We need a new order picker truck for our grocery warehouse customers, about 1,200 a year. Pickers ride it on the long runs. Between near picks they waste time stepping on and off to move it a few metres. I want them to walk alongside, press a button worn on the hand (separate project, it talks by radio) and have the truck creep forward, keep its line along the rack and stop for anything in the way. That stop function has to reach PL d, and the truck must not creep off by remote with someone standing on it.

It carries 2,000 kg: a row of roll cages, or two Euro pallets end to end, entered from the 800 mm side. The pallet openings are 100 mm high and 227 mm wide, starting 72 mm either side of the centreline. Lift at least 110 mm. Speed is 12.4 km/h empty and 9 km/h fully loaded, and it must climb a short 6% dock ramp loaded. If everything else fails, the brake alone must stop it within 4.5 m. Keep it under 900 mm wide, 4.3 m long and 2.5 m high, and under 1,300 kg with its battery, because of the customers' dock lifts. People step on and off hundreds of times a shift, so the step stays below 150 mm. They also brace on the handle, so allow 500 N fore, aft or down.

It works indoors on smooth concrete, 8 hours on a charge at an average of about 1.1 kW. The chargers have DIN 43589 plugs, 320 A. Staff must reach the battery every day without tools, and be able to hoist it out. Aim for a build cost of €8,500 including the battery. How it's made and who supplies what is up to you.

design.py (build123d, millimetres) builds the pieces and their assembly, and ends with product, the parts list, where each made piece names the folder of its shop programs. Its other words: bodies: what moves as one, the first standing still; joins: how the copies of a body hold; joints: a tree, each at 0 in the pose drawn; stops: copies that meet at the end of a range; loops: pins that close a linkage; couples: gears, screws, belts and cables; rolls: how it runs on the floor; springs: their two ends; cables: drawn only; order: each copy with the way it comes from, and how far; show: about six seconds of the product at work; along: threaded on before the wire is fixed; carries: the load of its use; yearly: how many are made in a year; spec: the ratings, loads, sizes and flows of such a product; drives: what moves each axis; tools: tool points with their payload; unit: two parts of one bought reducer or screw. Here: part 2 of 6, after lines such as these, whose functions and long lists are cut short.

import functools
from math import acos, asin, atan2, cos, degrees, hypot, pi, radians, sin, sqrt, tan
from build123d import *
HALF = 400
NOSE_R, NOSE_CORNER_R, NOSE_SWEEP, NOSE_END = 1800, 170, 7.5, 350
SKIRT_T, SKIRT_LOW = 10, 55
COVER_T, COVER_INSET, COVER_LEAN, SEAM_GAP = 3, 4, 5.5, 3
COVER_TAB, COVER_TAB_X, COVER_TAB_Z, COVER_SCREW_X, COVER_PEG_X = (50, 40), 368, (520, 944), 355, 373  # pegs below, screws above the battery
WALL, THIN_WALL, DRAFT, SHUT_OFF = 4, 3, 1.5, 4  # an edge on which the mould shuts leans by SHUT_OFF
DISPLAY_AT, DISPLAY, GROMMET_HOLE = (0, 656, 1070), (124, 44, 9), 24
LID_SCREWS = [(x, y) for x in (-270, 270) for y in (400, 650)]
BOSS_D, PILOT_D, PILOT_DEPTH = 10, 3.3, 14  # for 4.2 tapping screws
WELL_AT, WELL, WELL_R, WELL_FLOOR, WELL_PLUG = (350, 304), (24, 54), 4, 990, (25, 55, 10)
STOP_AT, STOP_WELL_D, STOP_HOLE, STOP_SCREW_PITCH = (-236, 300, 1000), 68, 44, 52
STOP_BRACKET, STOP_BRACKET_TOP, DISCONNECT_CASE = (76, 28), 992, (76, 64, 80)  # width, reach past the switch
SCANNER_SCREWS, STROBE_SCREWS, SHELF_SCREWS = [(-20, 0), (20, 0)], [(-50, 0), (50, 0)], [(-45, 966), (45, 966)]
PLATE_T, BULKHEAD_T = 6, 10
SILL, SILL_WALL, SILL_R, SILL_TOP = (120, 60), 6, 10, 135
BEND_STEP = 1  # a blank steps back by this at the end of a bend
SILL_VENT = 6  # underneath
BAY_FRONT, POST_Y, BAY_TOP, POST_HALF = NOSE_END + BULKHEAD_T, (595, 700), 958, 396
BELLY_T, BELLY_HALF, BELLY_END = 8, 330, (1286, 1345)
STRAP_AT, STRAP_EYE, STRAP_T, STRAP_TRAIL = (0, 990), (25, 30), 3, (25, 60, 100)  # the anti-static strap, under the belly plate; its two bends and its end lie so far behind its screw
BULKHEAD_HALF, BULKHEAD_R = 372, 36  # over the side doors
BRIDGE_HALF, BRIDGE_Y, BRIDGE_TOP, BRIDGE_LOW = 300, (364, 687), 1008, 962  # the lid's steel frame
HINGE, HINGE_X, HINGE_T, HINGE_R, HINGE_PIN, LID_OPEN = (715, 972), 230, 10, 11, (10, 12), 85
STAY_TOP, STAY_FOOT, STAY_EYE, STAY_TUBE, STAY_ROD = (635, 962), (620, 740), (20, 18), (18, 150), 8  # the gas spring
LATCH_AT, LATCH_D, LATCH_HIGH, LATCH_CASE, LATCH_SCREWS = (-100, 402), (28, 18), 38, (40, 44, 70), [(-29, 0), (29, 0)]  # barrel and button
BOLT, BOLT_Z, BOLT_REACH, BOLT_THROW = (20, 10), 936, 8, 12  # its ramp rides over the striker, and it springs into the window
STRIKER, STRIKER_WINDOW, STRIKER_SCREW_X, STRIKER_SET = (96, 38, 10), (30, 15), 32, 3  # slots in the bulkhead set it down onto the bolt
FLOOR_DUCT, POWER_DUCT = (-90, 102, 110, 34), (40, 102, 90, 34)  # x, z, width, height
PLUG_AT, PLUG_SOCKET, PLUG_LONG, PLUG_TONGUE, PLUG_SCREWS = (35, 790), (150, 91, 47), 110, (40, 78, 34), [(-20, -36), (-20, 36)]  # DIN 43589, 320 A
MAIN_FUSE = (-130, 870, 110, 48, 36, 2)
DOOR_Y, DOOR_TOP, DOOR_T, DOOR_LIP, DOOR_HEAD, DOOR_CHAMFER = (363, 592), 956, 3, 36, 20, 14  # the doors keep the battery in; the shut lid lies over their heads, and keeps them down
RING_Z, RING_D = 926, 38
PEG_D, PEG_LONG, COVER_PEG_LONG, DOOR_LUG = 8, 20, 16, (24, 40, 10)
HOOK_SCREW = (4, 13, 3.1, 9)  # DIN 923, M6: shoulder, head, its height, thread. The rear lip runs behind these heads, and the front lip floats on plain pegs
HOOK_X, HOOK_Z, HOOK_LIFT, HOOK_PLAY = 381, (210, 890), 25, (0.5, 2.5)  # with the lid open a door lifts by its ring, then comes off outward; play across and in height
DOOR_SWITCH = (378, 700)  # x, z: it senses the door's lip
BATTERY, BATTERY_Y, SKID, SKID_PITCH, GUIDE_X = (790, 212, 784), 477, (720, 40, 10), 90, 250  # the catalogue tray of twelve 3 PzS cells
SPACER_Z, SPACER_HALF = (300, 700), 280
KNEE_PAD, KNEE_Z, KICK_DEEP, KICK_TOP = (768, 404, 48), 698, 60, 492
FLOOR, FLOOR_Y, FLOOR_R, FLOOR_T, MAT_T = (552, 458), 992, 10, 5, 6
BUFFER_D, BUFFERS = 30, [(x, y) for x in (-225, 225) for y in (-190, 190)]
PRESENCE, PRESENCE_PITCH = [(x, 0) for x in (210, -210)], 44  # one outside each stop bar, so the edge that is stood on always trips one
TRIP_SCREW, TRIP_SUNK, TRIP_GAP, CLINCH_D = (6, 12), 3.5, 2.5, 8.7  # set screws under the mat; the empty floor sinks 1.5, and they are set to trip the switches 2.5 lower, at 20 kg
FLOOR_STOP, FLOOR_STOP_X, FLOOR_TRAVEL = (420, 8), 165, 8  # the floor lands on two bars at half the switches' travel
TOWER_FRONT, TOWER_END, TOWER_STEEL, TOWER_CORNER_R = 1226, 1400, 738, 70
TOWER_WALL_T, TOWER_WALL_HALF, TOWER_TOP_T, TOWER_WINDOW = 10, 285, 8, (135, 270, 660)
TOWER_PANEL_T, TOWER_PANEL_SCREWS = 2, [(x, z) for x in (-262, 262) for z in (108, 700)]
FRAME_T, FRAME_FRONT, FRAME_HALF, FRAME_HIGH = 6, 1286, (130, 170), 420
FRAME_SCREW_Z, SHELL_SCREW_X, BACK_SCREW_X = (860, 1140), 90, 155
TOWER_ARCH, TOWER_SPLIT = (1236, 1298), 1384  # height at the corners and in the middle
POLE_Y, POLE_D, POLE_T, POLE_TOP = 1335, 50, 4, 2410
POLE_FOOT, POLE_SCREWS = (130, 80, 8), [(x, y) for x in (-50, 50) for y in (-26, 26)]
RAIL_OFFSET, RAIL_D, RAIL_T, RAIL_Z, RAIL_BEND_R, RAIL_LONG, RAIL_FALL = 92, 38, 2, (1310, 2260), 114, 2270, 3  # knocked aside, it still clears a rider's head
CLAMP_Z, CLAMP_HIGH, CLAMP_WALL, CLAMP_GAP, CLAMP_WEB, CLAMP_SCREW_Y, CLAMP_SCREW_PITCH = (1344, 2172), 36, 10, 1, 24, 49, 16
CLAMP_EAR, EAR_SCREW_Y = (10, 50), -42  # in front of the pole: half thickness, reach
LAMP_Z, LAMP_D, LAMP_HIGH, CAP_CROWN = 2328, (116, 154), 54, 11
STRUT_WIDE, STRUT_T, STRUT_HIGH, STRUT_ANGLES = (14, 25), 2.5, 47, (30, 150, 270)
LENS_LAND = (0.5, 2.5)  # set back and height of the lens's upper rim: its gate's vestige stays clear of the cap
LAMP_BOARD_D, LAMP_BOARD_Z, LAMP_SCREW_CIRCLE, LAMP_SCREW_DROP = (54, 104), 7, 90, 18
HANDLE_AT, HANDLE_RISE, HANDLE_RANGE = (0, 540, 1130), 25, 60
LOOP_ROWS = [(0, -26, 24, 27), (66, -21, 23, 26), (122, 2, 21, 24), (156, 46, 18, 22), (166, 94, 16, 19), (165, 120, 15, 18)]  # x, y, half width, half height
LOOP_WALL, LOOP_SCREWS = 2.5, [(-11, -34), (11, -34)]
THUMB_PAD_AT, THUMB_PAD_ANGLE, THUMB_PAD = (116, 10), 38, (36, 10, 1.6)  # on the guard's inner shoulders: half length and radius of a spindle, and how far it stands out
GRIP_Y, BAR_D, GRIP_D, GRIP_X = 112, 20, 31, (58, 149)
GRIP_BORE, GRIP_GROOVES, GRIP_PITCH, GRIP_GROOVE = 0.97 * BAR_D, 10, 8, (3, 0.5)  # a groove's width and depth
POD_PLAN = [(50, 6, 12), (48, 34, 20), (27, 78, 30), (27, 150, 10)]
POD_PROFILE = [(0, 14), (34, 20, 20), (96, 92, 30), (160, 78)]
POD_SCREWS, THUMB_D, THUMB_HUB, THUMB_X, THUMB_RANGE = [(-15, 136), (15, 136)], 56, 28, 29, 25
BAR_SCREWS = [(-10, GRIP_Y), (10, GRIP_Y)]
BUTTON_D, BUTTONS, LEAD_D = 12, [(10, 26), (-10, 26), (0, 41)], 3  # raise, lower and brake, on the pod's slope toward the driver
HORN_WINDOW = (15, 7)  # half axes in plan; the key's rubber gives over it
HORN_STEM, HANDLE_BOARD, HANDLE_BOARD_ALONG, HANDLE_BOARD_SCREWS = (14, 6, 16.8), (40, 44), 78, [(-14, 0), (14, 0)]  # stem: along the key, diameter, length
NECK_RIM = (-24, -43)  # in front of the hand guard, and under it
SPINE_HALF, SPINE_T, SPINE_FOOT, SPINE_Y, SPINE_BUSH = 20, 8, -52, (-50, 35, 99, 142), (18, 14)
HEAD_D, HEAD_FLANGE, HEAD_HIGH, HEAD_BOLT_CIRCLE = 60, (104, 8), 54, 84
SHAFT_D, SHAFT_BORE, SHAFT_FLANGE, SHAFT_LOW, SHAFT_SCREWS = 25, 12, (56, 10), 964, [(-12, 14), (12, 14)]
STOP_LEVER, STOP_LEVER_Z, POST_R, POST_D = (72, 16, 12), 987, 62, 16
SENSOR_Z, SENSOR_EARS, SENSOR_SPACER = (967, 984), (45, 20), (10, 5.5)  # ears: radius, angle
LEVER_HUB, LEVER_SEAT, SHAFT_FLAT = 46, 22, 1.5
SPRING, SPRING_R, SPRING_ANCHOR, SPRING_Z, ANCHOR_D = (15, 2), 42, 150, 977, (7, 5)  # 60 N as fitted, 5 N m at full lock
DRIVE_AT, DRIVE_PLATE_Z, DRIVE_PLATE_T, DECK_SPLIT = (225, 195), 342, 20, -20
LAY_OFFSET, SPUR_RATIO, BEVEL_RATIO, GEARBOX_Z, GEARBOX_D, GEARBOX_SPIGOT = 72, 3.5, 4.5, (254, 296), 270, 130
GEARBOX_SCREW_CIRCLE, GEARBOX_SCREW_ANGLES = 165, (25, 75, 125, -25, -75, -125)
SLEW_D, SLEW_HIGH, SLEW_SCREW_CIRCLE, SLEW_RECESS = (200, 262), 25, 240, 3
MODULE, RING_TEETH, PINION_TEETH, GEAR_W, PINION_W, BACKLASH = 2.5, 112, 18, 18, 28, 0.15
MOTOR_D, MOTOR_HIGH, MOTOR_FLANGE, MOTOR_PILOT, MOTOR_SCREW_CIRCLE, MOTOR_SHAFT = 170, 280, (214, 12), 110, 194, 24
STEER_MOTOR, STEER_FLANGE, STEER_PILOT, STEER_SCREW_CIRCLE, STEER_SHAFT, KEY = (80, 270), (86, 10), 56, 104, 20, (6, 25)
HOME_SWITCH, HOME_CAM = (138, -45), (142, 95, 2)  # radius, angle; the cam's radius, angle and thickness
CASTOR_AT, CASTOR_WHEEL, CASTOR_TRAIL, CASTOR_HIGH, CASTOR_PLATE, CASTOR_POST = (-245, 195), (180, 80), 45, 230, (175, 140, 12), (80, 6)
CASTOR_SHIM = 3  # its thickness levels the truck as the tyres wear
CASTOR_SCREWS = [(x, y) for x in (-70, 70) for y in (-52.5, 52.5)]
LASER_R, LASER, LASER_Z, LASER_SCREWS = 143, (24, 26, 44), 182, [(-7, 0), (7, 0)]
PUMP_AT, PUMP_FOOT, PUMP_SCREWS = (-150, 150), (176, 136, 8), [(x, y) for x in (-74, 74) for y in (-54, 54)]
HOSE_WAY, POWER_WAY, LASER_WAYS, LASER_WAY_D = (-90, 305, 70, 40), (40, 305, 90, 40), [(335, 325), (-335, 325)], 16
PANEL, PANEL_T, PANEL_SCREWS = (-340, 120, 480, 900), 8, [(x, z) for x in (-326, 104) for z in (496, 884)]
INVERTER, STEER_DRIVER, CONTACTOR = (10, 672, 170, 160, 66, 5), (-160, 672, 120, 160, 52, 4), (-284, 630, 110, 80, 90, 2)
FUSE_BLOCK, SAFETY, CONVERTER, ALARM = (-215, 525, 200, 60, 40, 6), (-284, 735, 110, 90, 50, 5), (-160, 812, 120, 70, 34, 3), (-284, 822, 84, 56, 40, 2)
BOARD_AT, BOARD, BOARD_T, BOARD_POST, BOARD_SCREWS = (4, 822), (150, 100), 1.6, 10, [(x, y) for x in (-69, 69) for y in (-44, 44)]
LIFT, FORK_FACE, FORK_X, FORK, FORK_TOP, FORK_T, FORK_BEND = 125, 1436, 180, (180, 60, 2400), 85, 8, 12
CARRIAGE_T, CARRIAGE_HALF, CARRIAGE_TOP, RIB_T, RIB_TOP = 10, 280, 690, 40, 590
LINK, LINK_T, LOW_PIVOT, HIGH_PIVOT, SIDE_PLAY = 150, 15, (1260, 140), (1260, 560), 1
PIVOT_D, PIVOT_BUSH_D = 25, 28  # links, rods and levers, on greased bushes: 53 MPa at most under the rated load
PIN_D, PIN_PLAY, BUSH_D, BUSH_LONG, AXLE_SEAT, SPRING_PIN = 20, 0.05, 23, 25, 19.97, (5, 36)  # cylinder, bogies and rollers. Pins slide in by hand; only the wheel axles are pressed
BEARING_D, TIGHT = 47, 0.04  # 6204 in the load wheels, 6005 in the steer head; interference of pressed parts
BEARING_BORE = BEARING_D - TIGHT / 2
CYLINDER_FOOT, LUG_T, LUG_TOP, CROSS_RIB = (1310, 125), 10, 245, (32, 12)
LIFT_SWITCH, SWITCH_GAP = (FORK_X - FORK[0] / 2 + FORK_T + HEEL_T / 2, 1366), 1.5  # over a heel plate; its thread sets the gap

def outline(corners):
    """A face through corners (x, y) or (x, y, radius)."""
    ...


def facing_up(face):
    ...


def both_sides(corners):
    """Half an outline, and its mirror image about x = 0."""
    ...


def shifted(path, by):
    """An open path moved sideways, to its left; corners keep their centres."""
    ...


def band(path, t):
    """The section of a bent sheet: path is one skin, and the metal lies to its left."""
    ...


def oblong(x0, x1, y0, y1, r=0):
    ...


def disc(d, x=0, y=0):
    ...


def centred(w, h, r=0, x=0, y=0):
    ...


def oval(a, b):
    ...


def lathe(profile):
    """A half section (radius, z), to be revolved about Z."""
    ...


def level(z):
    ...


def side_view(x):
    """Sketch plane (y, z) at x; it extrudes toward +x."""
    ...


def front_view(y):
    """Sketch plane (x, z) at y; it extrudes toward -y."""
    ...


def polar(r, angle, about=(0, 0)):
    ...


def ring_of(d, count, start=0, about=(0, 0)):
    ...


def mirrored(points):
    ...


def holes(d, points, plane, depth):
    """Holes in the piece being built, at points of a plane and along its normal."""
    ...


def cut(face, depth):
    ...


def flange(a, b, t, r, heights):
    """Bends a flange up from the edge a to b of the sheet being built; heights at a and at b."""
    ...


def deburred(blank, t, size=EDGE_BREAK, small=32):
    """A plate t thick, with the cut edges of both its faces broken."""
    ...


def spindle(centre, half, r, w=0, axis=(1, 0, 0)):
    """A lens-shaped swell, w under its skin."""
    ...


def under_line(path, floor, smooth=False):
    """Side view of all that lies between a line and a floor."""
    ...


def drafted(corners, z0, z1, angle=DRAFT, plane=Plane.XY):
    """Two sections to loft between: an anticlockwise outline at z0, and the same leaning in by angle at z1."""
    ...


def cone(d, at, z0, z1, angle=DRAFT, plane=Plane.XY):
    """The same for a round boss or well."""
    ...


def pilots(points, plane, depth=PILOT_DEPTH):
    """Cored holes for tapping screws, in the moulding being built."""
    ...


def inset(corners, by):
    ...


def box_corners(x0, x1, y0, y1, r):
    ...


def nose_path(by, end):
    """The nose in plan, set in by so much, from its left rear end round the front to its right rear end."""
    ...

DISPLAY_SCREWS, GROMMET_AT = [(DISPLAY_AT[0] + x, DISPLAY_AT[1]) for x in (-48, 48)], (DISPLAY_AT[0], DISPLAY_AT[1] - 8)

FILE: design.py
def make_knee_pad():
    wide, high, thick = KNEE_PAD
    with BuildPart() as pad:
        loft(drafted(box_corners(-wide / 2, wide / 2, -high / 2, high / 2, 24), 0, thick, 4))
        fillet(pad.faces().sort_by(Axis.Z)[-1].edges(), 12)
    return pad.part


def make_floor_mat():
    with BuildPart() as mat:
        extrude(centred(*FLOOR, FLOOR_R), amount=MAT_T)
    return mat.part


# ======== Handle
RISE = tan(radians(HANDLE_RISE))
GRIP_Z = GRIP_Y * RISE
SPINE_TAIL = GRIP_Z - BAR_D / 2
GRIP_REACH = LOOP_ROWS[-1][0] + 6
BAR_HALF = GRIP_REACH - 1


@functools.cache
def loop_form(w):
    """The hand guard, w under its skin: one loft from tip to tip."""
    rows = both_sides(LOOP_ROWS[::-1])[::-1]
    path = Edge.make_spline([Vector(r[0], r[1]) for r in rows])
    marks = [path.param_at_point(Vector(r[0], r[1])) for r in rows]

    def section(u, beyond=0.0, size=1.0):
        k = min(sum(m <= u for m in marks[1:]), len(rows) - 2)
        f = (u - marks[k]) / (marks[k + 1] - marks[k])
        a, b = ((rows[k][i] + f * (rows[k + 1][i] - rows[k][i]) - w) * size for i in (2, 3))
        centre, across = path @ u + (path % u) * beyond, Vector(0, 0, 1).cross(path % u)
        ring = [centre + across * (a * cos(t)) + Vector(0, 0, b * sin(t)) for t in (radians(75 + 30 * i) for i in range(12))]
        return Wire([Edge.make_spline([p + Vector(0, 0, RISE * p.Y) for p in ring], periodic=True, parameters=[float(i) for i in range(13)])])

    tip = [((rows[0][2] - w) * sin(radians(t)), cos(radians(t))) for t in (30, 55, 72)]
    return Solid.make_loft([*(section(0, -d, f) for d, f in tip[::-1]), *(section(k / 36) for k in range(37)), *(section(1, d, f) for d, f in tip)])


def loop_trim(side, by=0):
    """Side view of all beyond the seam of the upper (1) or lower (-1) shell."""
    return under_line([(y, y * RISE + side * by) for y in (-120, 220)], -side * 200)


def thumb_pads(w):
    half, r, proud = THUMB_PAD
    skin, normal = max(loop_form(0).find_intersection_points(Axis((*THUMB_PAD_AT, 0), (0, 0, 1))), key=lambda hit: hit[0].Z)
    along = Vector(*polar(1, THUMB_PAD_ANGLE))
    pad = spindle(skin - normal * (r - proud), half, r, w, tuple(along - normal * along.dot(normal)))
    return [pad, pad.mirror(Plane.YZ)]


def loop_shell(side):
    """Half of the hand guard, with seats for the grip bar, in the piece being built."""
    add([loop_form(0), *(thumb_pads(0) if side > 0 else ())])
    add([loop_form(LOOP_WALL), *(thumb_pads(LOOP_WALL) if side > 0 else ())], mode=Mode.SUBTRACT)
    cut(side_view(-220) * loop_trim(side), 440)
    cut(side_view(-GRIP_REACH) * bar_seat(side), 2 * GRIP_REACH)


def bar_seat(side, by=0):
    r = BAR_D / 2 + 0.05 + by
    return outline([(GRIP_Y - r - 1, GRIP_Z - side * 14), (GRIP_Y + r + 1, GRIP_Z - side * 14), (GRIP_Y + r, GRIP_Z + side * r, r - 0.3), (GRIP_Y - r, GRIP_Z + side * r, r - 0.3)])


def make_guard_top():
    with BuildPart() as shell:
        loop_shell(1)
    return shell.part


def make_guard_bottom():
    foot = SPINE_FOOT + SPINE_T
    with BuildPart() as shell:
        loop_shell(-1)
        for at in LOOP_SCREWS:
            loft(cone(BOSS_D - 1, at, foot + 6, foot + PILOT_DEPTH + 3, 1))
            loft(cone(BOSS_D - 1, at, foot + 6, foot, 1))
        pilots(LOOP_SCREWS, level(foot))
    return shell.part


@functools.cache
def pod_form(w):
    with BuildPart() as form:
        loft(drafted(inset(both_sides(POD_PLAN), w), -50, 110, 0.8))
        extrude(side_view(-80) * under_line(shifted(POD_PROFILE, -w), -60), amount=160, mode=Mode.INTERSECT)
        crest = [e for e in form.edges() if e.bounding_box().min.Z > 0 and sum(abs(f.normal_at().Z) < 0.1 for f in form.faces() if e in f.edges()) == 1]
        fillet(crest, 6 - w)
    return form.part


def pod_trim(by=0):
    r = BAR_D / 2 + 0.2
    return under_line(shifted([(-30, SPINE_FOOT + 20), (SPINE_Y[1] + 7, SPINE_FOOT + 20, 10), (GRIP_Y - r - LEAD_D - 4, 16), (GRIP_Y - r - LEAD_D - 2, GRIP_Z + r, r - 0.6),
                               (GRIP_Y + r, GRIP_Z + r, r - 0.6), (GRIP_Y + r + 2, 26), (193, 38)], by), -80)


HORN_SLOPE = Vector(0, POD_PROFILE[2][0] - POD_PROFILE[1][0], POD_PROFILE[2][1] - POD_PROFILE[1][1]).normalized()
HORN = Plane(Vector(0, *POD_PROFILE[1][:2]) + HORN_SLOPE * 8, x_dir=(1, 0, 0), z_dir=Vector(1, 0, 0).cross(HORN_SLOPE))


POD_FALL = Vector(0, POD_PROFILE[3][0] - POD_PROFILE[2][0], POD_PROFILE[3][1] - POD_PROFILE[2][1]).normalized()
POD_TOP = Plane((0, *POD_PROFILE[2][:2]), x_dir=(1, 0, 0), z_dir=Vector(1, 0, 0).cross(POD_FALL))


def pod_moulding():
    with BuildPart() as pod:
        add(pod_form(0))
        add(pod_form(LOOP_WALL), mode=Mode.SUBTRACT)
        cut(side_view(-80) * pod_trim(), 160)
        for at in POD_SCREWS:
            loft(cone(BOSS_D - 1, at, 82, SPINE_TAIL, 0.5))
        pilots(POD_SCREWS, level(SPINE_TAIL), 36)
        cut(Pos(0, HORN.from_local_coords((0, HORN_STEM[0], -LOOP_WALL / 2)).Y) * oval(*HORN_WINDOW), 80)
    return pod.part


def make_pod():
    with BuildPart() as pod:
        add(pod_moulding())
        holes(BUTTON_D + 0.2, BUTTONS, POD_TOP.offset(1), -LOOP_WALL - 2)
    return pod.part


def make_horn_key():
    with BuildPart() as key:
        loft(drafted(both_sides([(44, 0, 5), (19, 28, 30), (17, 64, 12)]), 0, 6, 20))
        loft(cone(HORN_STEM[1], (0, HORN_STEM[0]), 0, -HORN_STEM[2]))
    return key.part


def neck_form(w):
    with BuildPart() as form:
        loft(drafted(inset(box_corners(-38, 38, -64, 47, 18), w), -15, SPINE_FOOT - LOOP_WALL + w, 5))
        fillet(form.faces().sort_by(Axis.Z)[0].edges(), 5 - w)
    return form.part


def neck_trim(by=0):
    return under_line(shifted([(-100, NECK_RIM[0]), (-53, NECK_RIM[0], 2), (-46, NECK_RIM[1], 3), (80, NECK_RIM[1])], -by), 20)


def make_neck():
    with BuildPart() as neck:
        add(neck_form(0))
        add(neck_form(LOOP_WALL), mode=Mode.SUBTRACT)
        cut(side_view(-60) * neck_trim(), 120)
        holes(SHAFT_FLANGE[0] + 2, [(0, 0)], level(SPINE_FOOT), -5)
        holes(4.8, LOOP_SCREWS, level(SPINE_FOOT), -5)
    return neck.part


SPINE_RUN = Vector(0, SPINE_Y[2] - SPINE_Y[1], SPINE_TAIL - SPINE_T - SPINE_FOOT).normalized()
ON_SPINE = Plane(Vector(0, SPINE_Y[1], SPINE_FOOT) + SPINE_RUN * HANDLE_BOARD_ALONG, x_dir=(1, 0, 0), z_dir=Vector(1, 0, 0).cross(SPINE_RUN)).offset(SPINE_T)


def make_handle_board():
    with BuildPart() as board:
        extrude(centred(*HANDLE_BOARD, 3), amount=BOARD_T)
        holes(3.2, HANDLE_BOARD_SCREWS, Plane.XY, BOARD_T)
    return board.part


def make_spine():
    front, knee, elbow, end = SPINE_Y
    r, under = 1.5 * SPINE_T, SPINE_TAIL - SPINE_T
    with BuildPart() as spine:
        extrude(side_view(-SPINE_HALF) * band([(front, SPINE_FOOT), (knee, SPINE_FOOT, r + SPINE_T), (elbow, under, r), (end, under)], SPINE_T), amount=2 * SPINE_HALF)
        holes(SPINE_BUSH[0], [(0, 0)], level(SPINE_FOOT), SPINE_T)
        holes(6.6, SHAFT_SCREWS, level(SPINE_FOOT), SPINE_T)
        holes(4.8, LOOP_SCREWS, level(SPINE_FOOT), SPINE_T)
        holes(4.8, POD_SCREWS, level(under), SPINE_T)
        holes(5.5, BAR_SCREWS, level(under), SPINE_T)
        holes(3, HANDLE_BOARD_SCREWS, ON_SPINE, -SPINE_T)
    return spine.part


def sleeve(outside, inside, long):
    with BuildPart() as piece:
        extrude(disc(outside), amount=long)
        holes(inside, [(0, 0)], Plane.XY, long)
    return piece.part


def make_grip_bar():
    with BuildPart() as bar:
        extrude(side_view(0) * disc(BAR_D), amount=BAR_HALF, both=True)
        holes(5, moved(BAR_SCREWS, (0, -GRIP_Y)), level(-BAR_D), 2 * BAR_D)
    return bar.part


def make_grip():
    long, bore, (wide, deep) = GRIP_X[1] - GRIP_X[0], GRIP_BORE / 2, GRIP_GROOVE
    with BuildPart() as grip:
        revolve(lathe([(bore, 0), (GRIP_D / 2 - 1.5, 0), (GRIP_D / 2, long / 2), (GRIP_D / 2 - 1.5, long), (bore, long)]))
        for k in range(GRIP_GROOVES):
            z = long / 2 + (k - (GRIP_GROOVES - 1) / 2) * GRIP_PITCH
            root = GRIP_D / 2 - 1.5 * abs(2 * z / long - 1) - deep
            revolve(lathe([(root, z), (root + 2 * deep, z - wide), (root + 2 * deep, z + wide)]), mode=Mode.SUBTRACT)
    return grip.part


def make_steer_head():
    seat, (flange_d, flange_t) = BEARING_BORE / 2, HEAD_FLANGE
    with BuildPart() as head:
        revolve(lathe([(seat + 0.5, 0), (flange_d / 2, 0), (flange_d / 2, flange_t), (HEAD_D / 2, flange_t, 1), (HEAD_D / 2, HEAD_HIGH), (seat + 0.5, HEAD_HIGH), (seat, HEAD_HIGH - 0.5),
                       (seat, HEAD_HIGH - 12), (seat - 3, HEAD_HIGH - 12), (seat - 3, 12), (seat, 12), (seat, 0.5)]))
        holes(6.6, ring_of(HEAD_BOLT_CIRCLE, 4, 45), Plane.XY, flange_t)
    return head.part


SHAFT_LONG, FLAT_LONG, LEVER_MIDDLE = HANDLE_AT[2] + SPINE_FOOT - SHAFT_LOW, SENSOR_Z[1] + 1 - SHAFT_LOW, STOP_LEVER_Z + STOP_LEVER[2] / 2


def make_handle_shaft():
    r, shoulder, (flange_d, flange_t) = SHAFT_D / 2, BRIDGE_TOP + HEAD_HIGH - SHAFT_LOW, SHAFT_FLANGE
    with BuildPart() as shaft:
        revolve(lathe([(SHAFT_BORE / 2, 0), (r - 0.8, 0), (r, 0.8), (r, shoulder), (r + 3, shoulder), (r + 3, SHAFT_LONG - flange_t), (flange_d / 2, SHAFT_LONG - flange_t), (flange_d / 2, SHAFT_LONG), (SHAFT_BORE / 2, SHAFT_LONG)]))
        cut(oblong(-r, r, r - SHAFT_FLAT, r + 1), FLAT_LONG)  # it turns the sensor
        holes(6, [(0, LEVER_MIDDLE - SHAFT_LOW)], front_view(r), r)
        holes(6, SHAFT_SCREWS, level(SHAFT_LONG), -flange_t)
    return shaft.part


def make_shaft_spacer():
    return sleeve(SHAFT_D + 6, SHAFT_D + 0.2, BRIDGE_TOP - STOP_LEVER_Z - STOP_LEVER[2])


def make_stop_lever():
    long, wide, thick = STOP_LEVER
    with BuildPart() as lever:
        extrude([disc(LEVER_HUB), oblong(-wide / 2, wide / 2, -long, 0, 4)], amount=thick)
        holes(SHAFT_D + 0.05, [(0, 0)], Plane.XY, thick)
        holes(6, [(0, -SPRING_R)], Plane.XY, thick)
        cut(oblong(-wide, wide, LEVER_SEAT, LEVER_HUB), thick)
        holes(6.2, [(0, thick / 2)], front_view(LEVER_SEAT), LEVER_SEAT)
    return lever.part


POST_ANGLE = HANDLE_RANGE + degrees(asin((STOP_LEVER[1] + POST_D) / 2 / POST_R))
STOP_POSTS = mirrored([polar(POST_R, POST_ANGLE - 90)])
SENSOR_SCREWS = mirrored([polar(*SENSOR_EARS)])
POST_LONG, SPACER_LONG = BRIDGE_TOP - SENSOR_Z[1], BRIDGE_TOP - PLATE_T - SENSOR_Z[1]


def make_stop_post():
    """Welded through the bridge: it takes the driver's weight on the handle."""
    with BuildPart() as post:
        extrude(disc(POST_D), amount=POST_LONG)
    return post.part


def make_sensor_spacer():
    return sleeve(*SENSOR_SPACER, SPACER_LONG)


SPRING_LONG = SPRING_ANCHOR - SPRING_R - ANCHOR_D[0]  # its hooks lie in the grooves of two anchor posts


def make_centring_spring():
    return sleeve(SPRING[0], SPRING[0] - 2 * SPRING[1], SPRING_LONG)


# ======== Chassis weldment
SILL_LOW, SILL_IN = SILL_TOP - SILL[1], HALF - SILL[0]
BELLY_TOP, TOWER_INSIDE = SILL_LOW, TOWER_FRONT + TOWER_WALL_T
DOOR_MIDDLE = sum(DOOR_Y) / 2
HOOKS, DOOR_LUG_Y = mirrored([(HOOK_X, z) for z in HOOK_Z]), DOOR_Y[1] + (HOOK_SCREW[0] - DOOR_T) / 2
SILL_LONG = TOWER_END - PLATE_T - BAY_FRONT
DRIVE_TOP, CASTOR_POST_LONG = DRIVE_PLATE_Z + DRIVE_PLATE_T, DRIVE_PLATE_Z - CASTOR_HIGH - CASTOR_SHIM - CASTOR_PLATE[2]
GEAR_CENTRES = MODULE * (RING_TEETH + PINION_TEETH) / 2
STEER_AT = (DRIVE_AT[0] - GEAR_CENTRES, DRIVE_AT[1])
HOME_AT, CAM_TOP = polar(*HOME_SWITCH, DRIVE_AT), GEARBOX_Z[1] + GEAR_W + HOME_CAM[2]
BEND = 2.5 * PLATE_T  # outside radius of bends in 6 mm plate


def moved(points, by):
    return [(p[0] + by[0], p[1] + by[1]) for p in points]


def duct(x, y, wide, high):
    return centred(wide, high, min(wide, high) / 2 - 2, x, y)


STRIKER_TOP = BOLT_Z + BOLT[1] + 0.5 + STRIKER[2]
STRIKER_AT, STRIKER_SCREWS = (LATCH_AT[0], STRIKER_TOP - STRIKER[1] / 2), mirrored([(STRIKER_SCREW_X, 0)])


def front_bulkhead_blank():
    with BuildPart() as plate:
        extrude(outline(both_sides([(HALF - 2, SKIRT_LOW), (HALF - 2, BAY_TOP), (BULKHEAD_HALF, BAY_TOP, 5), (BULKHEAD_HALF, BRIDGE_TOP, BULKHEAD_R)])), amount=BULKHEAD_T)
        cut([duct(*FLOOR_DUCT), duct(*POWER_DUCT), *(centred(9, 9 + 2 * STRIKER_SET, 4.4, *at) for at in moved(STRIKER_SCREWS, STRIKER_AT))], BULKHEAD_T)
        holes(8, PANEL_SCREWS, Plane.XY, BULKHEAD_T)
        holes(PEG_D - TIGHT, [*HOOKS, *mirrored([(COVER_PEG_X, COVER_TAB_Z[0])])], Plane.XY, BULKHEAD_T)
        holes(12, mirrored([DOOR_SWITCH]), Plane.XY, BULKHEAD_T)
        holes(6.6, mirrored([(COVER_SCREW_X, COVER_TAB_Z[1])]), Plane.XY, BULKHEAD_T)
        with Locations(*[Pos(*at) * Rot(180, 0, 0) for at in SHELF_SCREWS]):  # flush, for the lid's frame to pass
            CounterSinkHole(3.3, 6.75, counter_sink_angle=90)
    return plate.part


def make_front_bulkhead():
    return deburred(front_bulkhead_blank(), BULKHEAD_T)


def make_striker():
    wide, high, thick = STRIKER
    with BuildPart() as striker:
        extrude(centred(wide, high, 4), amount=thick)
        cut(centred(*STRIKER_WINDOW, 2, 0, high / 2 - thick - STRIKER_WINDOW[1] / 2), thick)
        holes(8, STRIKER_SCREWS, Plane.XY, thick)
    return striker.part


def box_tube(wide, high, wall, r, long):
    with BuildPart() as tube:
        extrude(centred(wide, high, r), amount=long)
        cut(centred(wide - 2 * wall, high - 2 * wall, r - wall), long)
    return tube.part


def make_sill():
    with BuildPart() as sill:
        add(box_tube(*SILL, SILL_WALL, SILL_R, SILL_LONG))
        holes(SILL_VENT, [(0, SILL_LONG / 2)], front_view(-SILL[1] / 2), -SILL_WALL)
    return sill.part


def make_sill_cap():
    with BuildPart() as cap:
        extrude(centred(*SILL, SILL_R), amount=PLATE_T)
    return cap.part


PRESENCE_SCREWS = [p for at in PRESENCE for p in ring_of(PRESENCE_PITCH, 2, 0, at)]


def belly_plate_blank():
    short, long = BELLY_END
    with BuildPart() as plate:
        extrude(outline(both_sides([(BELLY_HALF, BAY_FRONT), (BELLY_HALF, short, 10), (70, short, 10), (70, long, 10)])), amount=BELLY_T)
        holes(8, moved(BUFFERS, (0, FLOOR_Y)), Plane.XY, BELLY_T)
        holes(5, moved(PRESENCE_SCREWS, (0, FLOOR_Y)), Plane.XY, BELLY_T)
        holes(6, [STRAP_AT], Plane.XY, BELLY_T)
    return plate.part


def make_belly_plate():
    return deburred(belly_plate_blank(), BELLY_T)


def channel(half, deep, t, high):
    """A channel standing on its end, web on y = 0, legs toward -y."""
    with BuildPart() as piece:
        extrude(band([(half, -deep), (half, 0, 2.5 * t), (-half, 0, 2.5 * t), (-half, -deep)], t), amount=high)
    return piece.part


def corner_screws(unit):
    """Two screws across a unit's base."""
    return [(s * (unit[2] / 2 - 8), s * (unit[3] / 2 - 8)) for s in (1, -1)]


def rear_bulkhead_blank():
    with BuildPart() as bulkhead:
        add(channel(POST_HALF, POST_Y[1] - POST_Y[0], PLATE_T, BAY_TOP - SILL_TOP))
        holes(6, moved(PLUG_SCREWS, (PLUG_AT[0], PLUG_AT[1] - SILL_TOP)), front_view(0), PLATE_T)
        holes(5, moved(corner_screws(MAIN_FUSE), (MAIN_FUSE[0], MAIN_FUSE[1] - SILL_TOP)), front_view(0), PLATE_T)
    return bulkhead.part


def make_rear_bulkhead():
    return deburred(rear_bulkhead_blank(), PLATE_T)


SPACER_Y, WEB_Y = BATTERY_Y + BATTERY[1] / 2 + 2, POST_Y[1] - PLATE_T


def make_battery_spacer():
    return channel(SPACER_HALF, WEB_Y - SPACER_Y, COVER_T, SPACER_Z[1] - SPACER_Z[0])


def kick_panel_blank():
    return channel(KNEE_PAD[0] / 2, KICK_DEEP, COVER_T, KICK_TOP - SILL_TOP)


def make_kick_panel():
    return deburred(kick_panel_blank(), COVER_T)


def make_battery_skid():
    """Two lie under the battery; two stand in front of it, guide it down from the hoist, and carry the lid."""
    with BuildPart() as skid:
        extrude(centred(*SKID[:2], 6), amount=SKID[2])
    return skid.part


def make_bridge():
    """The lid's frame carries the handle. It tilts up toward the platform, and leaves the whole battery open for watering, charging and the hoist."""
    (x, y, _), (front, rear) = HANDLE_AT, BRIDGE_Y
    with BuildPart() as bridge:
        extrude(side_view(-BRIDGE_HALF) * band([(rear, BRIDGE_LOW), (rear, BRIDGE_TOP, BEND), (front, BRIDGE_TOP, BEND), (front, BRIDGE_LOW)], PLATE_T), amount=2 * BRIDGE_HALF)
        top = level(BRIDGE_TOP - PLATE_T)
        for side in (1, -1):
            cut(level(BRIDGE_TOP) * oblong(*sorted((side * HINGE_X, side * HALF)), rear - BEND - 4, rear + 1), -BRIDGE_TOP)
            cut(top * centred(80, 180, 20, side * 170, y - 10), PLATE_T)
        holes(41, [(x, y)], top, PLATE_T)
        holes(6, [*ring_of(HEAD_BOLT_CIRCLE, 4, 45, (x, y)), (x, y - SPRING_ANCHOR), *moved(LATCH_SCREWS, LATCH_AT)], top, PLATE_T)
        holes(5, moved(SENSOR_SCREWS, (x, y)), top, PLATE_T)
        holes(POST_D + 0.2, moved(STOP_POSTS, (x, y)), top, PLATE_T)
        holes(4.8, LID_SCREWS, top, PLATE_T)
        holes(LATCH_D[0] + 1, [LATCH_AT], top, PLATE_T)
        holes(GROMMET_HOLE, [GROMMET_AT], top, PLATE_T)
        holes(14, DISPLAY_SCREWS, top, PLATE_T)  # a key reaches the display's screws
    return bridge.part


def make_hinge_cheek():
    """Under the bridge; the left one also takes the gas spring."""
    (y, z), (stay_y, stay_z), r, under = HINGE, STAY_TOP, HINGE_R, BRIDGE_TOP - PLATE_T
    with BuildPart() as cheek:
        extrude(outline([(stay_y - 40, under), (stay_y - r, stay_z - r, 10), (stay_y + 2 * r, stay_z - r, 20), (WEB_Y - 14, z - r, 20), (y + r, z - r, r - 0.5), (y + r, z + r, r - 0.5), (BRIDGE_Y[1], under)]), amount=HINGE_T)
        holes(HINGE_PIN[0], [HINGE], Plane.XY, HINGE_T)
        holes(8, [STAY_TOP], Plane.XY, HINGE_T)
    return cheek.part


def make_hinge_lug():
    """It hooks over the rear bulkhead's edge, so that the lid's rim swings under it."""
    (y, z), r = HINGE, HINGE_R
    with BuildPart() as lug:
        extrude(outline([(WEB_Y, BAY_TOP - 60), (WEB_Y, BAY_TOP), (POST_Y[1], BAY_TOP), (y + r, z - r + 1, r - 1), (y + r, z + r, r - 1), (WEB_Y - 18, z + r, 20), (WEB_Y - 18, BAY_TOP - 60, 6)]), amount=HINGE_T)
        holes(8, [HINGE], Plane.XY, HINGE_T)
    return lug.part


def make_stay_lug():
    y, z = STAY_FOOT
    with BuildPart() as lug:
        extrude(outline([(y - 13, z - 13, 12), (WEB_Y, z - 30), (WEB_Y, z + 13), (y - 13, z + 13, 12)]), amount=HINGE_T)
        holes(8, [STAY_FOOT], Plane.XY, HINGE_T)
    return lug.part


def make_door_lug():
    """Inside a rear post, for the screw that a door hooks on; the screw's axis is the origin."""
    (wide, high, thick), post = DOOR_LUG, POST_HALF - PLATE_T - HOOK_X
    with BuildPart() as lug:
        extrude(outline([(post - wide, -high / 2, 8), (post, -high / 2), (post, high / 2), (post - wide, high / 2, 8)]), amount=thick)
        holes(6, [(0, 0)], Plane.XY, thick)
    return lug.part


def make_disconnect_bracket():
    """The switch and its leads stay on the chassis when the covers come off."""
    wide, reach = STOP_BRACKET
    with BuildPart() as bracket:
        extrude(outline([(-wide / 2, -reach, 16), (wide / 2, -reach, 16), (wide / 2, NOSE_END - STOP_AT[1]), (-wide / 2, NOSE_END - STOP_AT[1])]), amount=PLATE_T)
        holes(17, [(0, 0)], Plane.XY, PLATE_T)
        holes(5.5, ring_of(STOP_SCREW_PITCH, 2), Plane.XY, PLATE_T)
    return bracket.part


def make_floor_stop():
    with BuildPart() as stop:
        extrude(oblong(-FLOOR_STOP[0] / 2, FLOOR_STOP[0] / 2, 0, BUFFER_HIGH - FLOOR_TRAVEL), amount=FLOOR_STOP[1])
    return stop.part


def make_cover_lug():
    with BuildPart() as lug:
        extrude(outline([(-18, -18, 8), (18, -18, 8), (18, NOSE_END - WELL_AT[1]), (-18, NOSE_END - WELL_AT[1])]), amount=PLATE_T)
        holes(6, [(0, 0)], Plane.XY, PLATE_T)
    return lug.part


MOTOR_SCREWS, STEER_SCREWS = ring_of(MOTOR_SCREW_CIRCLE, 4, 45, DRIVE_AT), ring_of(STEER_SCREW_CIRCLE, 4, 45, STEER_AT)


def drive_plate_blank():
    with BuildPart() as plate:
        extrude(outline(nose_path(SKIRT_T, NOSE_END)), amount=DRIVE_PLATE_T)
        split(bisect_by=side_view(DECK_SPLIT))
        for d, points in ((MOTOR_PILOT, [DRIVE_AT]), (STEER_PILOT, [STEER_AT]), (11, ring_of(SLEW_SCREW_CIRCLE, 8, 22.5, DRIVE_AT)), (12, [HOME_AT]), (8, MOTOR_SCREWS), (6, STEER_SCREWS), (LASER_WAY_D, LASER_WAYS[:1])):
            holes(d, points, Plane.XY, DRIVE_PLATE_T)
        cut(duct(*POWER_WAY), DRIVE_PLATE_T)
    return plate.part


def make_drive_plate():
    with BuildPart() as plate:
        add(drive_plate_blank())
        holes(SLEW_D[1] + 0.05, [DRIVE_AT], Plane.XY, SLEW_RECESS)
    return plate.part


def make_castor_deck():
    with BuildPart() as deck_plate:
        extrude(outline(nose_path(SKIRT_T, NOSE_END)), amount=DRIVE_PLATE_T)
        split(bisect_by=side_view(DECK_SPLIT), keep=Keep.BOTTOM)
        cut(duct(*HOSE_WAY), DRIVE_PLATE_T)
        holes(8, moved(PUMP_SCREWS, PUMP_AT), Plane.XY, DRIVE_PLATE_T)
        holes(LASER_WAY_D, LASER_WAYS[1:], Plane.XY, DRIVE_PLATE_T)
    return deck_plate.part


def make_castor_post():
    return box_tube(CASTOR_POST[0], CASTOR_POST[0], CASTOR_POST[1], SILL_R, CASTOR_POST_LONG)

def make_castor_foot():
    with BuildPart() as foot:
        extrude(centred(*CASTOR_PLATE[:2], 10), amount=CASTOR_PLATE[2])
        holes(12, CASTOR_SCREWS, Plane.XY, CASTOR_PLATE[2])
        holes(20, [(0, 0)], Plane.XY, CASTOR_PLATE[2])
    return foot.part


def make_castor_shim():
    with BuildPart() as shim:
        extrude(centred(*CASTOR_PLATE[:2], 10), amount=CASTOR_SHIM)
        holes(13.5, CASTOR_SCREWS, Plane.XY, CASTOR_SHIM)
    return shim.part


def make_laser_lug():
    inside = NOSE_CORNER_R - SKIRT_T
    with BuildPart() as lug:
        extrude(oblong(-20, 20, -7, 30, 4), amount=PLATE_T)
        extrude(disc(2 * inside, 0, -LASER_R), amount=PLATE_T, mode=Mode.INTERSECT)
        holes(4.5, LASER_SCREWS, Plane.XY, PLATE_T)
    return lug.part


def tower_wall_blank():
    half, low, high = TOWER_WINDOW
    with BuildPart() as wall:
        extrude(outline(both_sides([(SILL_IN, BELLY_TOP), (SILL_IN, SILL_TOP), (TOWER_WALL_HALF, SILL_TOP), (TOWER_WALL_HALF, TOWER_STEEL - TOWER_TOP_T)])), amount=TOWER_WALL_T)
        cut([oblong(-half, half, low, high, 30), duct(*FLOOR_DUCT)], TOWER_WALL_T)
        holes(6, TOWER_PANEL_SCREWS, Plane.XY, TOWER_WALL_T)
    return wall.part


def make_tower_wall():
    return deburred(tower_wall_blank(), TOWER_WALL_T)


def pillar_blank():
    with BuildPart() as pillar:
        extrude(band([(TOWER_WALL_HALF, TOWER_FRONT), (HALF, TOWER_FRONT, TOWER_CORNER_R), (HALF, TOWER_END, BEND), (SILL_IN + 20, TOWER_END)], PLATE_T), amount=(TOWER_STEEL - TOWER_TOP_T - SILL_TOP) / 2, both=True)
    return pillar.part


def make_pillar():
    return deburred(pillar_blank(), PLATE_T)


TOWER_WAY, PICK_WAYS, PICK_WAY_D = (-95, 1340, 40, 40), mirrored([(320, 1355)]), 16


def tower_top_blank():
    with BuildPart() as top:
        extrude(outline(both_sides([(HALF, TOWER_FRONT, TOWER_CORNER_R), (HALF, TOWER_END, BEND)])), amount=TOWER_TOP_T)
        cut(duct(*TOWER_WAY), TOWER_TOP_T)
        holes(30, [(0, POLE_Y)], Plane.XY, TOWER_TOP_T)
        holes(PICK_WAY_D, PICK_WAYS, Plane.XY, TOWER_TOP_T)
        holes(8, moved(POLE_SCREWS, (0, POLE_Y)), Plane.XY, TOWER_TOP_T)
        holes(12, [LIFT_SWITCH], Plane.XY, TOWER_TOP_T)
    return top.part


def make_tower_top():
    return deburred(tower_top_blank(), TOWER_TOP_T)


def make_tower_frame():
    web, wide = FRAME_HALF
    r = 1.5 * FRAME_T
    with BuildPart() as frame:
        extrude(level(TOWER_STEEL) * band(both_sides([(wide, TOWER_SPLIT - FRAME_T), (web, TOWER_SPLIT - FRAME_T, r), (web, FRAME_FRONT, r + FRAME_T)])[::-1], FRAME_T), amount=FRAME_HIGH)
        holes(4.8, mirrored([(SHELL_SCREW_X, z) for z in FRAME_SCREW_Z]), front_view(FRAME_FRONT), -FRAME_T)
        holes(6, mirrored([(BACK_SCREW_X, z) for z in FRAME_SCREW_Z]), front_view(TOWER_SPLIT), FRAME_T)
    return frame.part


def make_chassis_rib():
    """Its welds to the wall skip the links' eyes."""
    (y, low), (_, high), r = LOW_PIVOT, HIGH_PIVOT, 26
    with BuildPart() as rib:
        extrude(outline([(TOWER_INSIDE, BELLY_TOP), (y + r, BELLY_TOP), (y + r, high + 60, 40), (y + 6, TOWER_STEEL - TOWER_TOP_T), (TOWER_INSIDE, TOWER_STEEL - TOWER_TOP_T)]), amount=RIB_T)
        holes(PIVOT_BUSH_D, [LOW_PIVOT, HIGH_PIVOT], Plane.XY, RIB_T)
    return rib.part


def make_cylinder_lug():
    y, z = CYLINDER_FOOT
    with BuildPart() as lug:
        extrude(outline([(TOWER_INSIDE, BELLY_TOP), (y + 26, BELLY_TOP), (y + 26, z + 18, 16), (y - 44, z + 24, 20), (TOWER_INSIDE + 12, LUG_TOP), (TOWER_INSIDE, LUG_TOP)]), amount=LUG_T)
        holes(PIN_D, [CYLINDER_FOOT], Plane.XY, LUG_T)
        holes(6, [keeper_screw(CYLINDER_FOOT, 180)], Plane.XY, LUG_T)
    return lug.part


def cross_rib_blank():
    """It takes the pull of the cylinder's lugs across to the chassis ribs."""
    half = FORK_X - RIB_T / 2
    with BuildPart() as rib:
        extrude(oblong(-half, half, 0, CROSS_RIB[0]), amount=CROSS_RIB[1])
    return rib.part


def make_cross_rib():
    return deburred(cross_rib_blank(), CROSS_RIB[1])


# ======== Panels and floor
def tower_panel_blank():
    """Its lower screws lie in two tabs under the floor."""
    tab, foot, low, half = abs(TOWER_PANEL_SCREWS[0][0]), TOWER_PANEL_SCREWS[0][1] - 14, SILL_TOP - 10, TOWER_WALL_HALF - 2
    with BuildPart() as panel:
        extrude(outline(both_sides([(tab - 15, low, 4), (tab - 15, foot, 6), (tab + 15, foot, 6), (tab + 15, SILL_TOP + 3), (half, SILL_TOP + 3), (half, TOWER_STEEL, 14)])), amount=TOWER_PANEL_T)
        holes(6.6, TOWER_PANEL_SCREWS, Plane.XY, TOWER_PANEL_T)
    return panel.part


def make_tower_panel():
    return deburred(tower_panel_blank(), TOWER_PANEL_T)


def battery_door_blank():
    """Outside on z = 0, foot on y = 0. Its lips stand on the sill, and two slots in each hook over the pegs."""
    edge, half, high = 2 * DOOR_T, (DOOR_Y[1] - DOOR_Y[0]) / 2, DOOR_TOP - SILL_TOP
    side, head, deep, r, reach = half - edge, half - DOOR_CHAMFER, HALF - HOOK_X, PEG_D / 2 + HOOK_PLAY[0], PEG_D / 2 + HOOK_PLAY[1]
    with BuildPart() as door:
        extrude(outline(both_sides([(side, 0), (side, high - DOOR_CHAMFER), (side - BEND_STEP, high - DOOR_CHAMFER), (head, high - edge - BEND_STEP), (head, high - edge)])), amount=DOOR_T)
        flange((head, high - edge), (-head, high - edge), DOOR_T, DOOR_T, (DOOR_HEAD, DOOR_HEAD))
        flange((side, 0), (side, high - DOOR_CHAMFER), DOOR_T, DOOR_T, (DOOR_LIP, DOOR_LIP))
        flange((-side, high - DOOR_CHAMFER), (-side, 0), DOOR_T, DOOR_T, (DOOR_LIP, DOOR_LIP))
        holes(RING_D, [(0, RING_Z - SILL_TOP)], Plane.XY, DOOR_T)
        for peg in (z - SILL_TOP for z in HOOK_Z):
            entry = peg - HOOK_LIFT
            cut(side_view(-half) * outline([(peg + reach, deep - r, r - 0.2), (peg + reach, deep + r, r - 0.2), (entry + reach, deep + r, 2), (entry + reach, DOOR_LIP + 1),
                                            (entry - reach, DOOR_LIP + 1), (entry - reach, deep - r, r)]), 2 * half)
    return door.part


def make_battery_door():
    return deburred(battery_door_blank(), DOOR_T)


FLOOR_Z = SILL_TOP - MAT_T - FLOOR_T


def floor_plate_blank():
    with BuildPart() as floor:
        extrude(centred(*FLOOR, FLOOR_R), amount=FLOOR_T)
        with Locations(*[(x, y, FLOOR_T) for x, y in BUFFERS]):
            CounterSinkHole(3.3, 6.75, counter_sink_angle=90)
        holes(CLINCH_D, PRESENCE, Plane.XY, FLOOR_T)
    return floor.part


def make_floor_plate():
    return deburred(floor_plate_blank(), FLOOR_T)


UNITS = (INVERTER, STEER_DRIVER, CONTACTOR, FUSE_BLOCK, SAFETY, CONVERTER, ALARM)
UNIT_SCREWS = [p for unit in UNITS for p in moved(corner_screws(unit), unit)]


def make_controller_panel():
    with BuildPart() as panel:
        extrude(oblong(*PANEL, 8), amount=PANEL_T)
        holes(9, PANEL_SCREWS, Plane.XY, PANEL_T)
        holes(5, UNIT_SCREWS, Plane.XY, PANEL_T)
        holes(3, moved(BOARD_SCREWS, BOARD_AT), Plane.XY, PANEL_T)
    return panel.part


def make_control_board():
    with BuildPart() as board:
        extrude(centred(*BOARD, 3), amount=BOARD_T)
        holes(3.2, BOARD_SCREWS, Plane.XY, BOARD_T)
    return board.part


# ======== Pole, guide rail and lamp
POLE_LOW = TOWER_STEEL + POLE_FOOT[2]
LAMP_WIRE_Z, LAMP_WIRE_D, RECEIVER_SCREW_Z, RECEIVER_D = LAMP_Z + 30, 10, POLE_TOP - 9, 57


def make_pole():
    with BuildPart() as pole:
        add(sleeve(POLE_D, POLE_D - 2 * POLE_T, POLE_TOP - POLE_LOW))
        holes(LAMP_WIRE_D, [(0, LAMP_WIRE_Z - POLE_LOW)], Plane.XZ, -POLE_D)
        holes(4, [(0, z - POLE_LOW) for z in (LAMP_Z - LAMP_SCREW_DROP, RECEIVER_SCREW_Z)], Plane.XZ, -POLE_D)
    return pole.part


def make_pole_foot():
    with BuildPart() as foot:
        extrude(centred(*POLE_FOOT[:2], 8), amount=POLE_FOOT[2])
        holes(9, POLE_SCREWS, Plane.XY, POLE_FOOT[2])
        holes(30, [(0, 0)], Plane.XY, POLE_FOOT[2])
    return foot.part


RAIL_RISE, RAIL_BEND = RAIL_Z[1] - RAIL_Z[0], 90 + RAIL_FALL


def make_guide_rail():
    with BuildPart() as rail:
        with BuildLine(Plane.YZ) as path:
            upright = Line((0, 0), (0, RAIL_RISE))
            bend = JernArc(upright @ 1, upright % 1, RAIL_BEND_R, -RAIL_BEND)
            PolarLine(bend @ 1, RAIL_LONG, -RAIL_FALL)
        with BuildSketch():
            Circle(RAIL_D / 2)
            Circle(RAIL_D / 2 - RAIL_T, mode=Mode.SUBTRACT)
        sweep(path=path.line)
    return rail.part


def make_rail_gusset():
    """In the rail's bend; origin at the bend's centre."""
    r = RAIL_BEND_R - RAIL_D / 2
    corner = (-r, r * tan(radians(RAIL_BEND / 2)))
    with BuildPart() as gusset:
        extrude(outline([(-r, -70), (*corner, r), polar(170, -RAIL_FALL, corner)]), amount=COVER_T)
    return gusset.part


CLAMP_SCREWS = [(y, s * CLAMP_SCREW_PITCH / 2) for s in (1, -1) for y in (CLAMP_SCREW_Y, EAR_SCREW_Y)]
CLAMP_HOLES = (9, 6.6, 8, 6)  # clear and tapped; the web's M8 draw harder than the ears' M6, and so grip the rail too


def clamp_casting():
    """One of two like halves; the pole's axis is the origin."""
    with BuildPart() as clamp:
        with BuildSketch(level(-CLAMP_HIGH / 2)) as plan:
            add([disc(POLE_D + 2 * CLAMP_WALL), disc(RAIL_D + 2 * CLAMP_WALL, 0, RAIL_OFFSET), oblong(-CLAMP_WEB, CLAMP_WEB, 0, RAIL_OFFSET),
                 outline(both_sides([(CLAMP_EAR[0], 0), (CLAMP_EAR[0], -CLAMP_EAR[1], 3), (0, -CLAMP_EAR[1] - 0.4)]))])
            fillet([v for v in plan.vertices() if abs(abs(v.X) - CLAMP_WEB) < 1e-3], 7)
            fillet([v for v in plan.vertices() if abs(abs(v.X) - CLAMP_EAR[0]) < 1e-3 and v.Y > EAR_SCREW_Y], 2)
            add([disc(POLE_D), disc(RAIL_D, 0, RAIL_OFFSET), oblong(-50, CLAMP_GAP, -60, 150)], mode=Mode.SUBTRACT)
        extrude(amount=CLAMP_HIGH)
        lean = 40 * tan(radians(2))
        extrude(front_view(150) * outline([(CLAMP_GAP, -CLAMP_HIGH / 2), (CLAMP_GAP + 40, lean - CLAMP_HIGH / 2), (CLAMP_GAP + 40, CLAMP_HIGH / 2 - lean), (CLAMP_GAP, CLAMP_HIGH / 2)]), amount=210, mode=Mode.INTERSECT)
    return clamp.part


def make_rail_clamp():
    with BuildPart() as clamp:
        add(clamp_casting())
        for at, d in zip(CLAMP_SCREWS, CLAMP_HOLES):
            holes(d, [at], side_view(0), 30)
    return clamp.part


LENS_LINE = [(LAMP_D[0] / 2, 0), (LAMP_D[1] / 2 - 4, 24, 30), (LAMP_D[1] / 2, LAMP_HIGH)]


def lamp_moulding():
    """Origin where the lens stands on it."""
    r, rim, (foot, top) = POLE_D / 2, LAMP_D[0] / 2, STRUT_WIDE
    with BuildPart() as strut:
        extrude(lathe([(rim - 2, 0), (rim - 2, -WALL), (rim + 1, -WALL), *shifted(LENS_LINE, -0.5 - STRUT_T)[1:], *shifted(LENS_LINE, -0.5)[:0:-1], (rim + 0.6, 0)]), amount=top, both=True)
        extrude(side_view(0) * outline(both_sides([(foot / 2, -WALL), (top / 2, STRUT_HIGH)])), amount=LAMP_D[1], mode=Mode.INTERSECT)
    with BuildPart() as base:
        revolve(lathe([(r + 0.5, -32), (r + 3.2, -32), (r + 3.6, -WALL, 2), (rim, -WALL), (rim + 0.2, -WALL / 2), (rim + 0.2, 0), (r + 0.05, 0)]))
        add([strut.part.rotate(Axis.Z, angle) for angle in STRUT_ANGLES])
        for at in ring_of(LAMP_SCREW_CIRCLE, 3, 30):
            loft(cone(7, at, 0, LAMP_BOARD_Z, 1))
        holes(2.3, ring_of(LAMP_SCREW_CIRCLE, 3, 30), level(LAMP_BOARD_Z), -LAMP_BOARD_Z - 2)
    return base.part


def make_lamp_base():
    with BuildPart() as base:
        add(lamp_moulding())
        holes(4.5, [(0, -LAMP_SCREW_DROP)], Plane.XZ, -POLE_D)
    return base.part


def make_lamp_lens():
    low, high, (back, land) = LAMP_D[0] / 2, LAMP_D[1] / 2, LENS_LAND
    with BuildPart() as lens:
        revolve(lathe([(low - 3.5, 0), *LENS_LINE[:2], (high - back, LAMP_HIGH - land), (high - back, LAMP_HIGH), (high - 3, LAMP_HIGH), (high - 6.7, 25.4, 27)]))
    return lens.part


def make_lamp_cap():
    """The receiver's socket holds it down; it lifts off for the lamp board."""
    r, rim = POLE_D / 2 + 0.3, LAMP_D[1] / 2
    with BuildPart() as cap:
        revolve(lathe([(r, CAP_CROWN - 3), (rim - 5, 0), (rim + 0.3, 0), (rim + 0.5, -6), (rim + 3.2, -6), (rim + 3, 3, 3), (rim - 4, 3), (r + 4, CAP_CROWN), (r, CAP_CROWN)]))
    return cap.part


def make_lamp_board():
    with BuildPart() as board:
        add(sleeve(LAMP_BOARD_D[1], LAMP_BOARD_D[0], BOARD_T))
        holes(3.2, ring_of(LAMP_SCREW_CIRCLE, 3, 30), Plane.XY, BOARD_T)
    return board.part


# ======== Steering gears and drive wheel
def spur(teeth):
    """Involute teeth of 20 degrees, one of them on +x."""
    pitch = MODULE * teeth / 2
    base, tip, root = pitch * cos(radians(20)), pitch + MODULE, pitch - 1.25 * MODULE
    involute = lambda r: tan(acos(min(base / r, 1))) - acos(min(base / r, 1))
    half = lambda r: degrees((pi * MODULE / 2 - BACKLASH) / (2 * pitch) + involute(pitch) - involute(r))
    start = max(base, root + 0.3 * MODULE)
    foot = half(start) + degrees(0.25 * MODULE / root)
    edges = []
    for k in range(teeth):
        at = lambda r, angle: polar(r, 360 * k / teeth + angle)
        for s in (-1, 1):
            edges += [Edge.make_three_point_arc(*(at(r, s * half(r)) for r in (start, (start + tip) / 2, tip))),
                      Edge.make_three_point_arc(at(start, s * half(start)), at(root + 0.3 * (start - root), s * (0.72 * half(start) + 0.28 * foot)), at(root, s * foot))]
        edges += [Edge.make_line(at(tip, -half(tip)), at(tip, half(tip))), Edge.make_line(at(root, foot), at(root, 360 / teeth - foot))]
    return facing_up(Face(Wire(edges)))


RING_BORE, PINION_BORE = GEARBOX_SPIGOT + 0.1, STEER_SHAFT + 0.04
GEARBOX_SCREWS = [polar(GEARBOX_SCREW_CIRCLE / 2, a) for a in GEARBOX_SCREW_ANGLES]


def make_ring_gear():
    with BuildPart() as gear:
        extrude(spur(RING_TEETH), amount=GEAR_W)
        holes(RING_BORE, [(0, 0)], Plane.XY, GEAR_W)
        holes(11, GEARBOX_SCREWS, Plane.XY, GEAR_W)
    return gear.part


def make_home_cam():
    """Its lobe lies under the home switch for every turn to one side, and ends at straight ahead."""
    (r, span, thick), start = HOME_CAM, HOME_SWITCH[1]
    with BuildPart() as cam:
        extrude(disc(SLEW_D[0]), amount=thick)
        revolve(Rot(0, 0, start) * lathe([(RING_BORE / 2, 0), (r, 0), (r, thick), (RING_BORE / 2, thick)]), revolution_arc=span)
        holes(RING_BORE + 0.4, [(0, 0)], Plane.XY, thick)
        holes(11, GEARBOX_SCREWS, Plane.XY, thick)
    return cam.part


KEYWAY_TO = STEER_SHAFT / 2 + 2.8  # DIN 6885


def make_steer_pinion():
    with BuildPart() as pinion:
        extrude(spur(PINION_TEETH), amount=PINION_W)
        cut([disc(PINION_BORE), oblong(0, KEYWAY_TO, -KEY[0] / 2, KEY[0] / 2)], PINION_W)
    return pinion.part
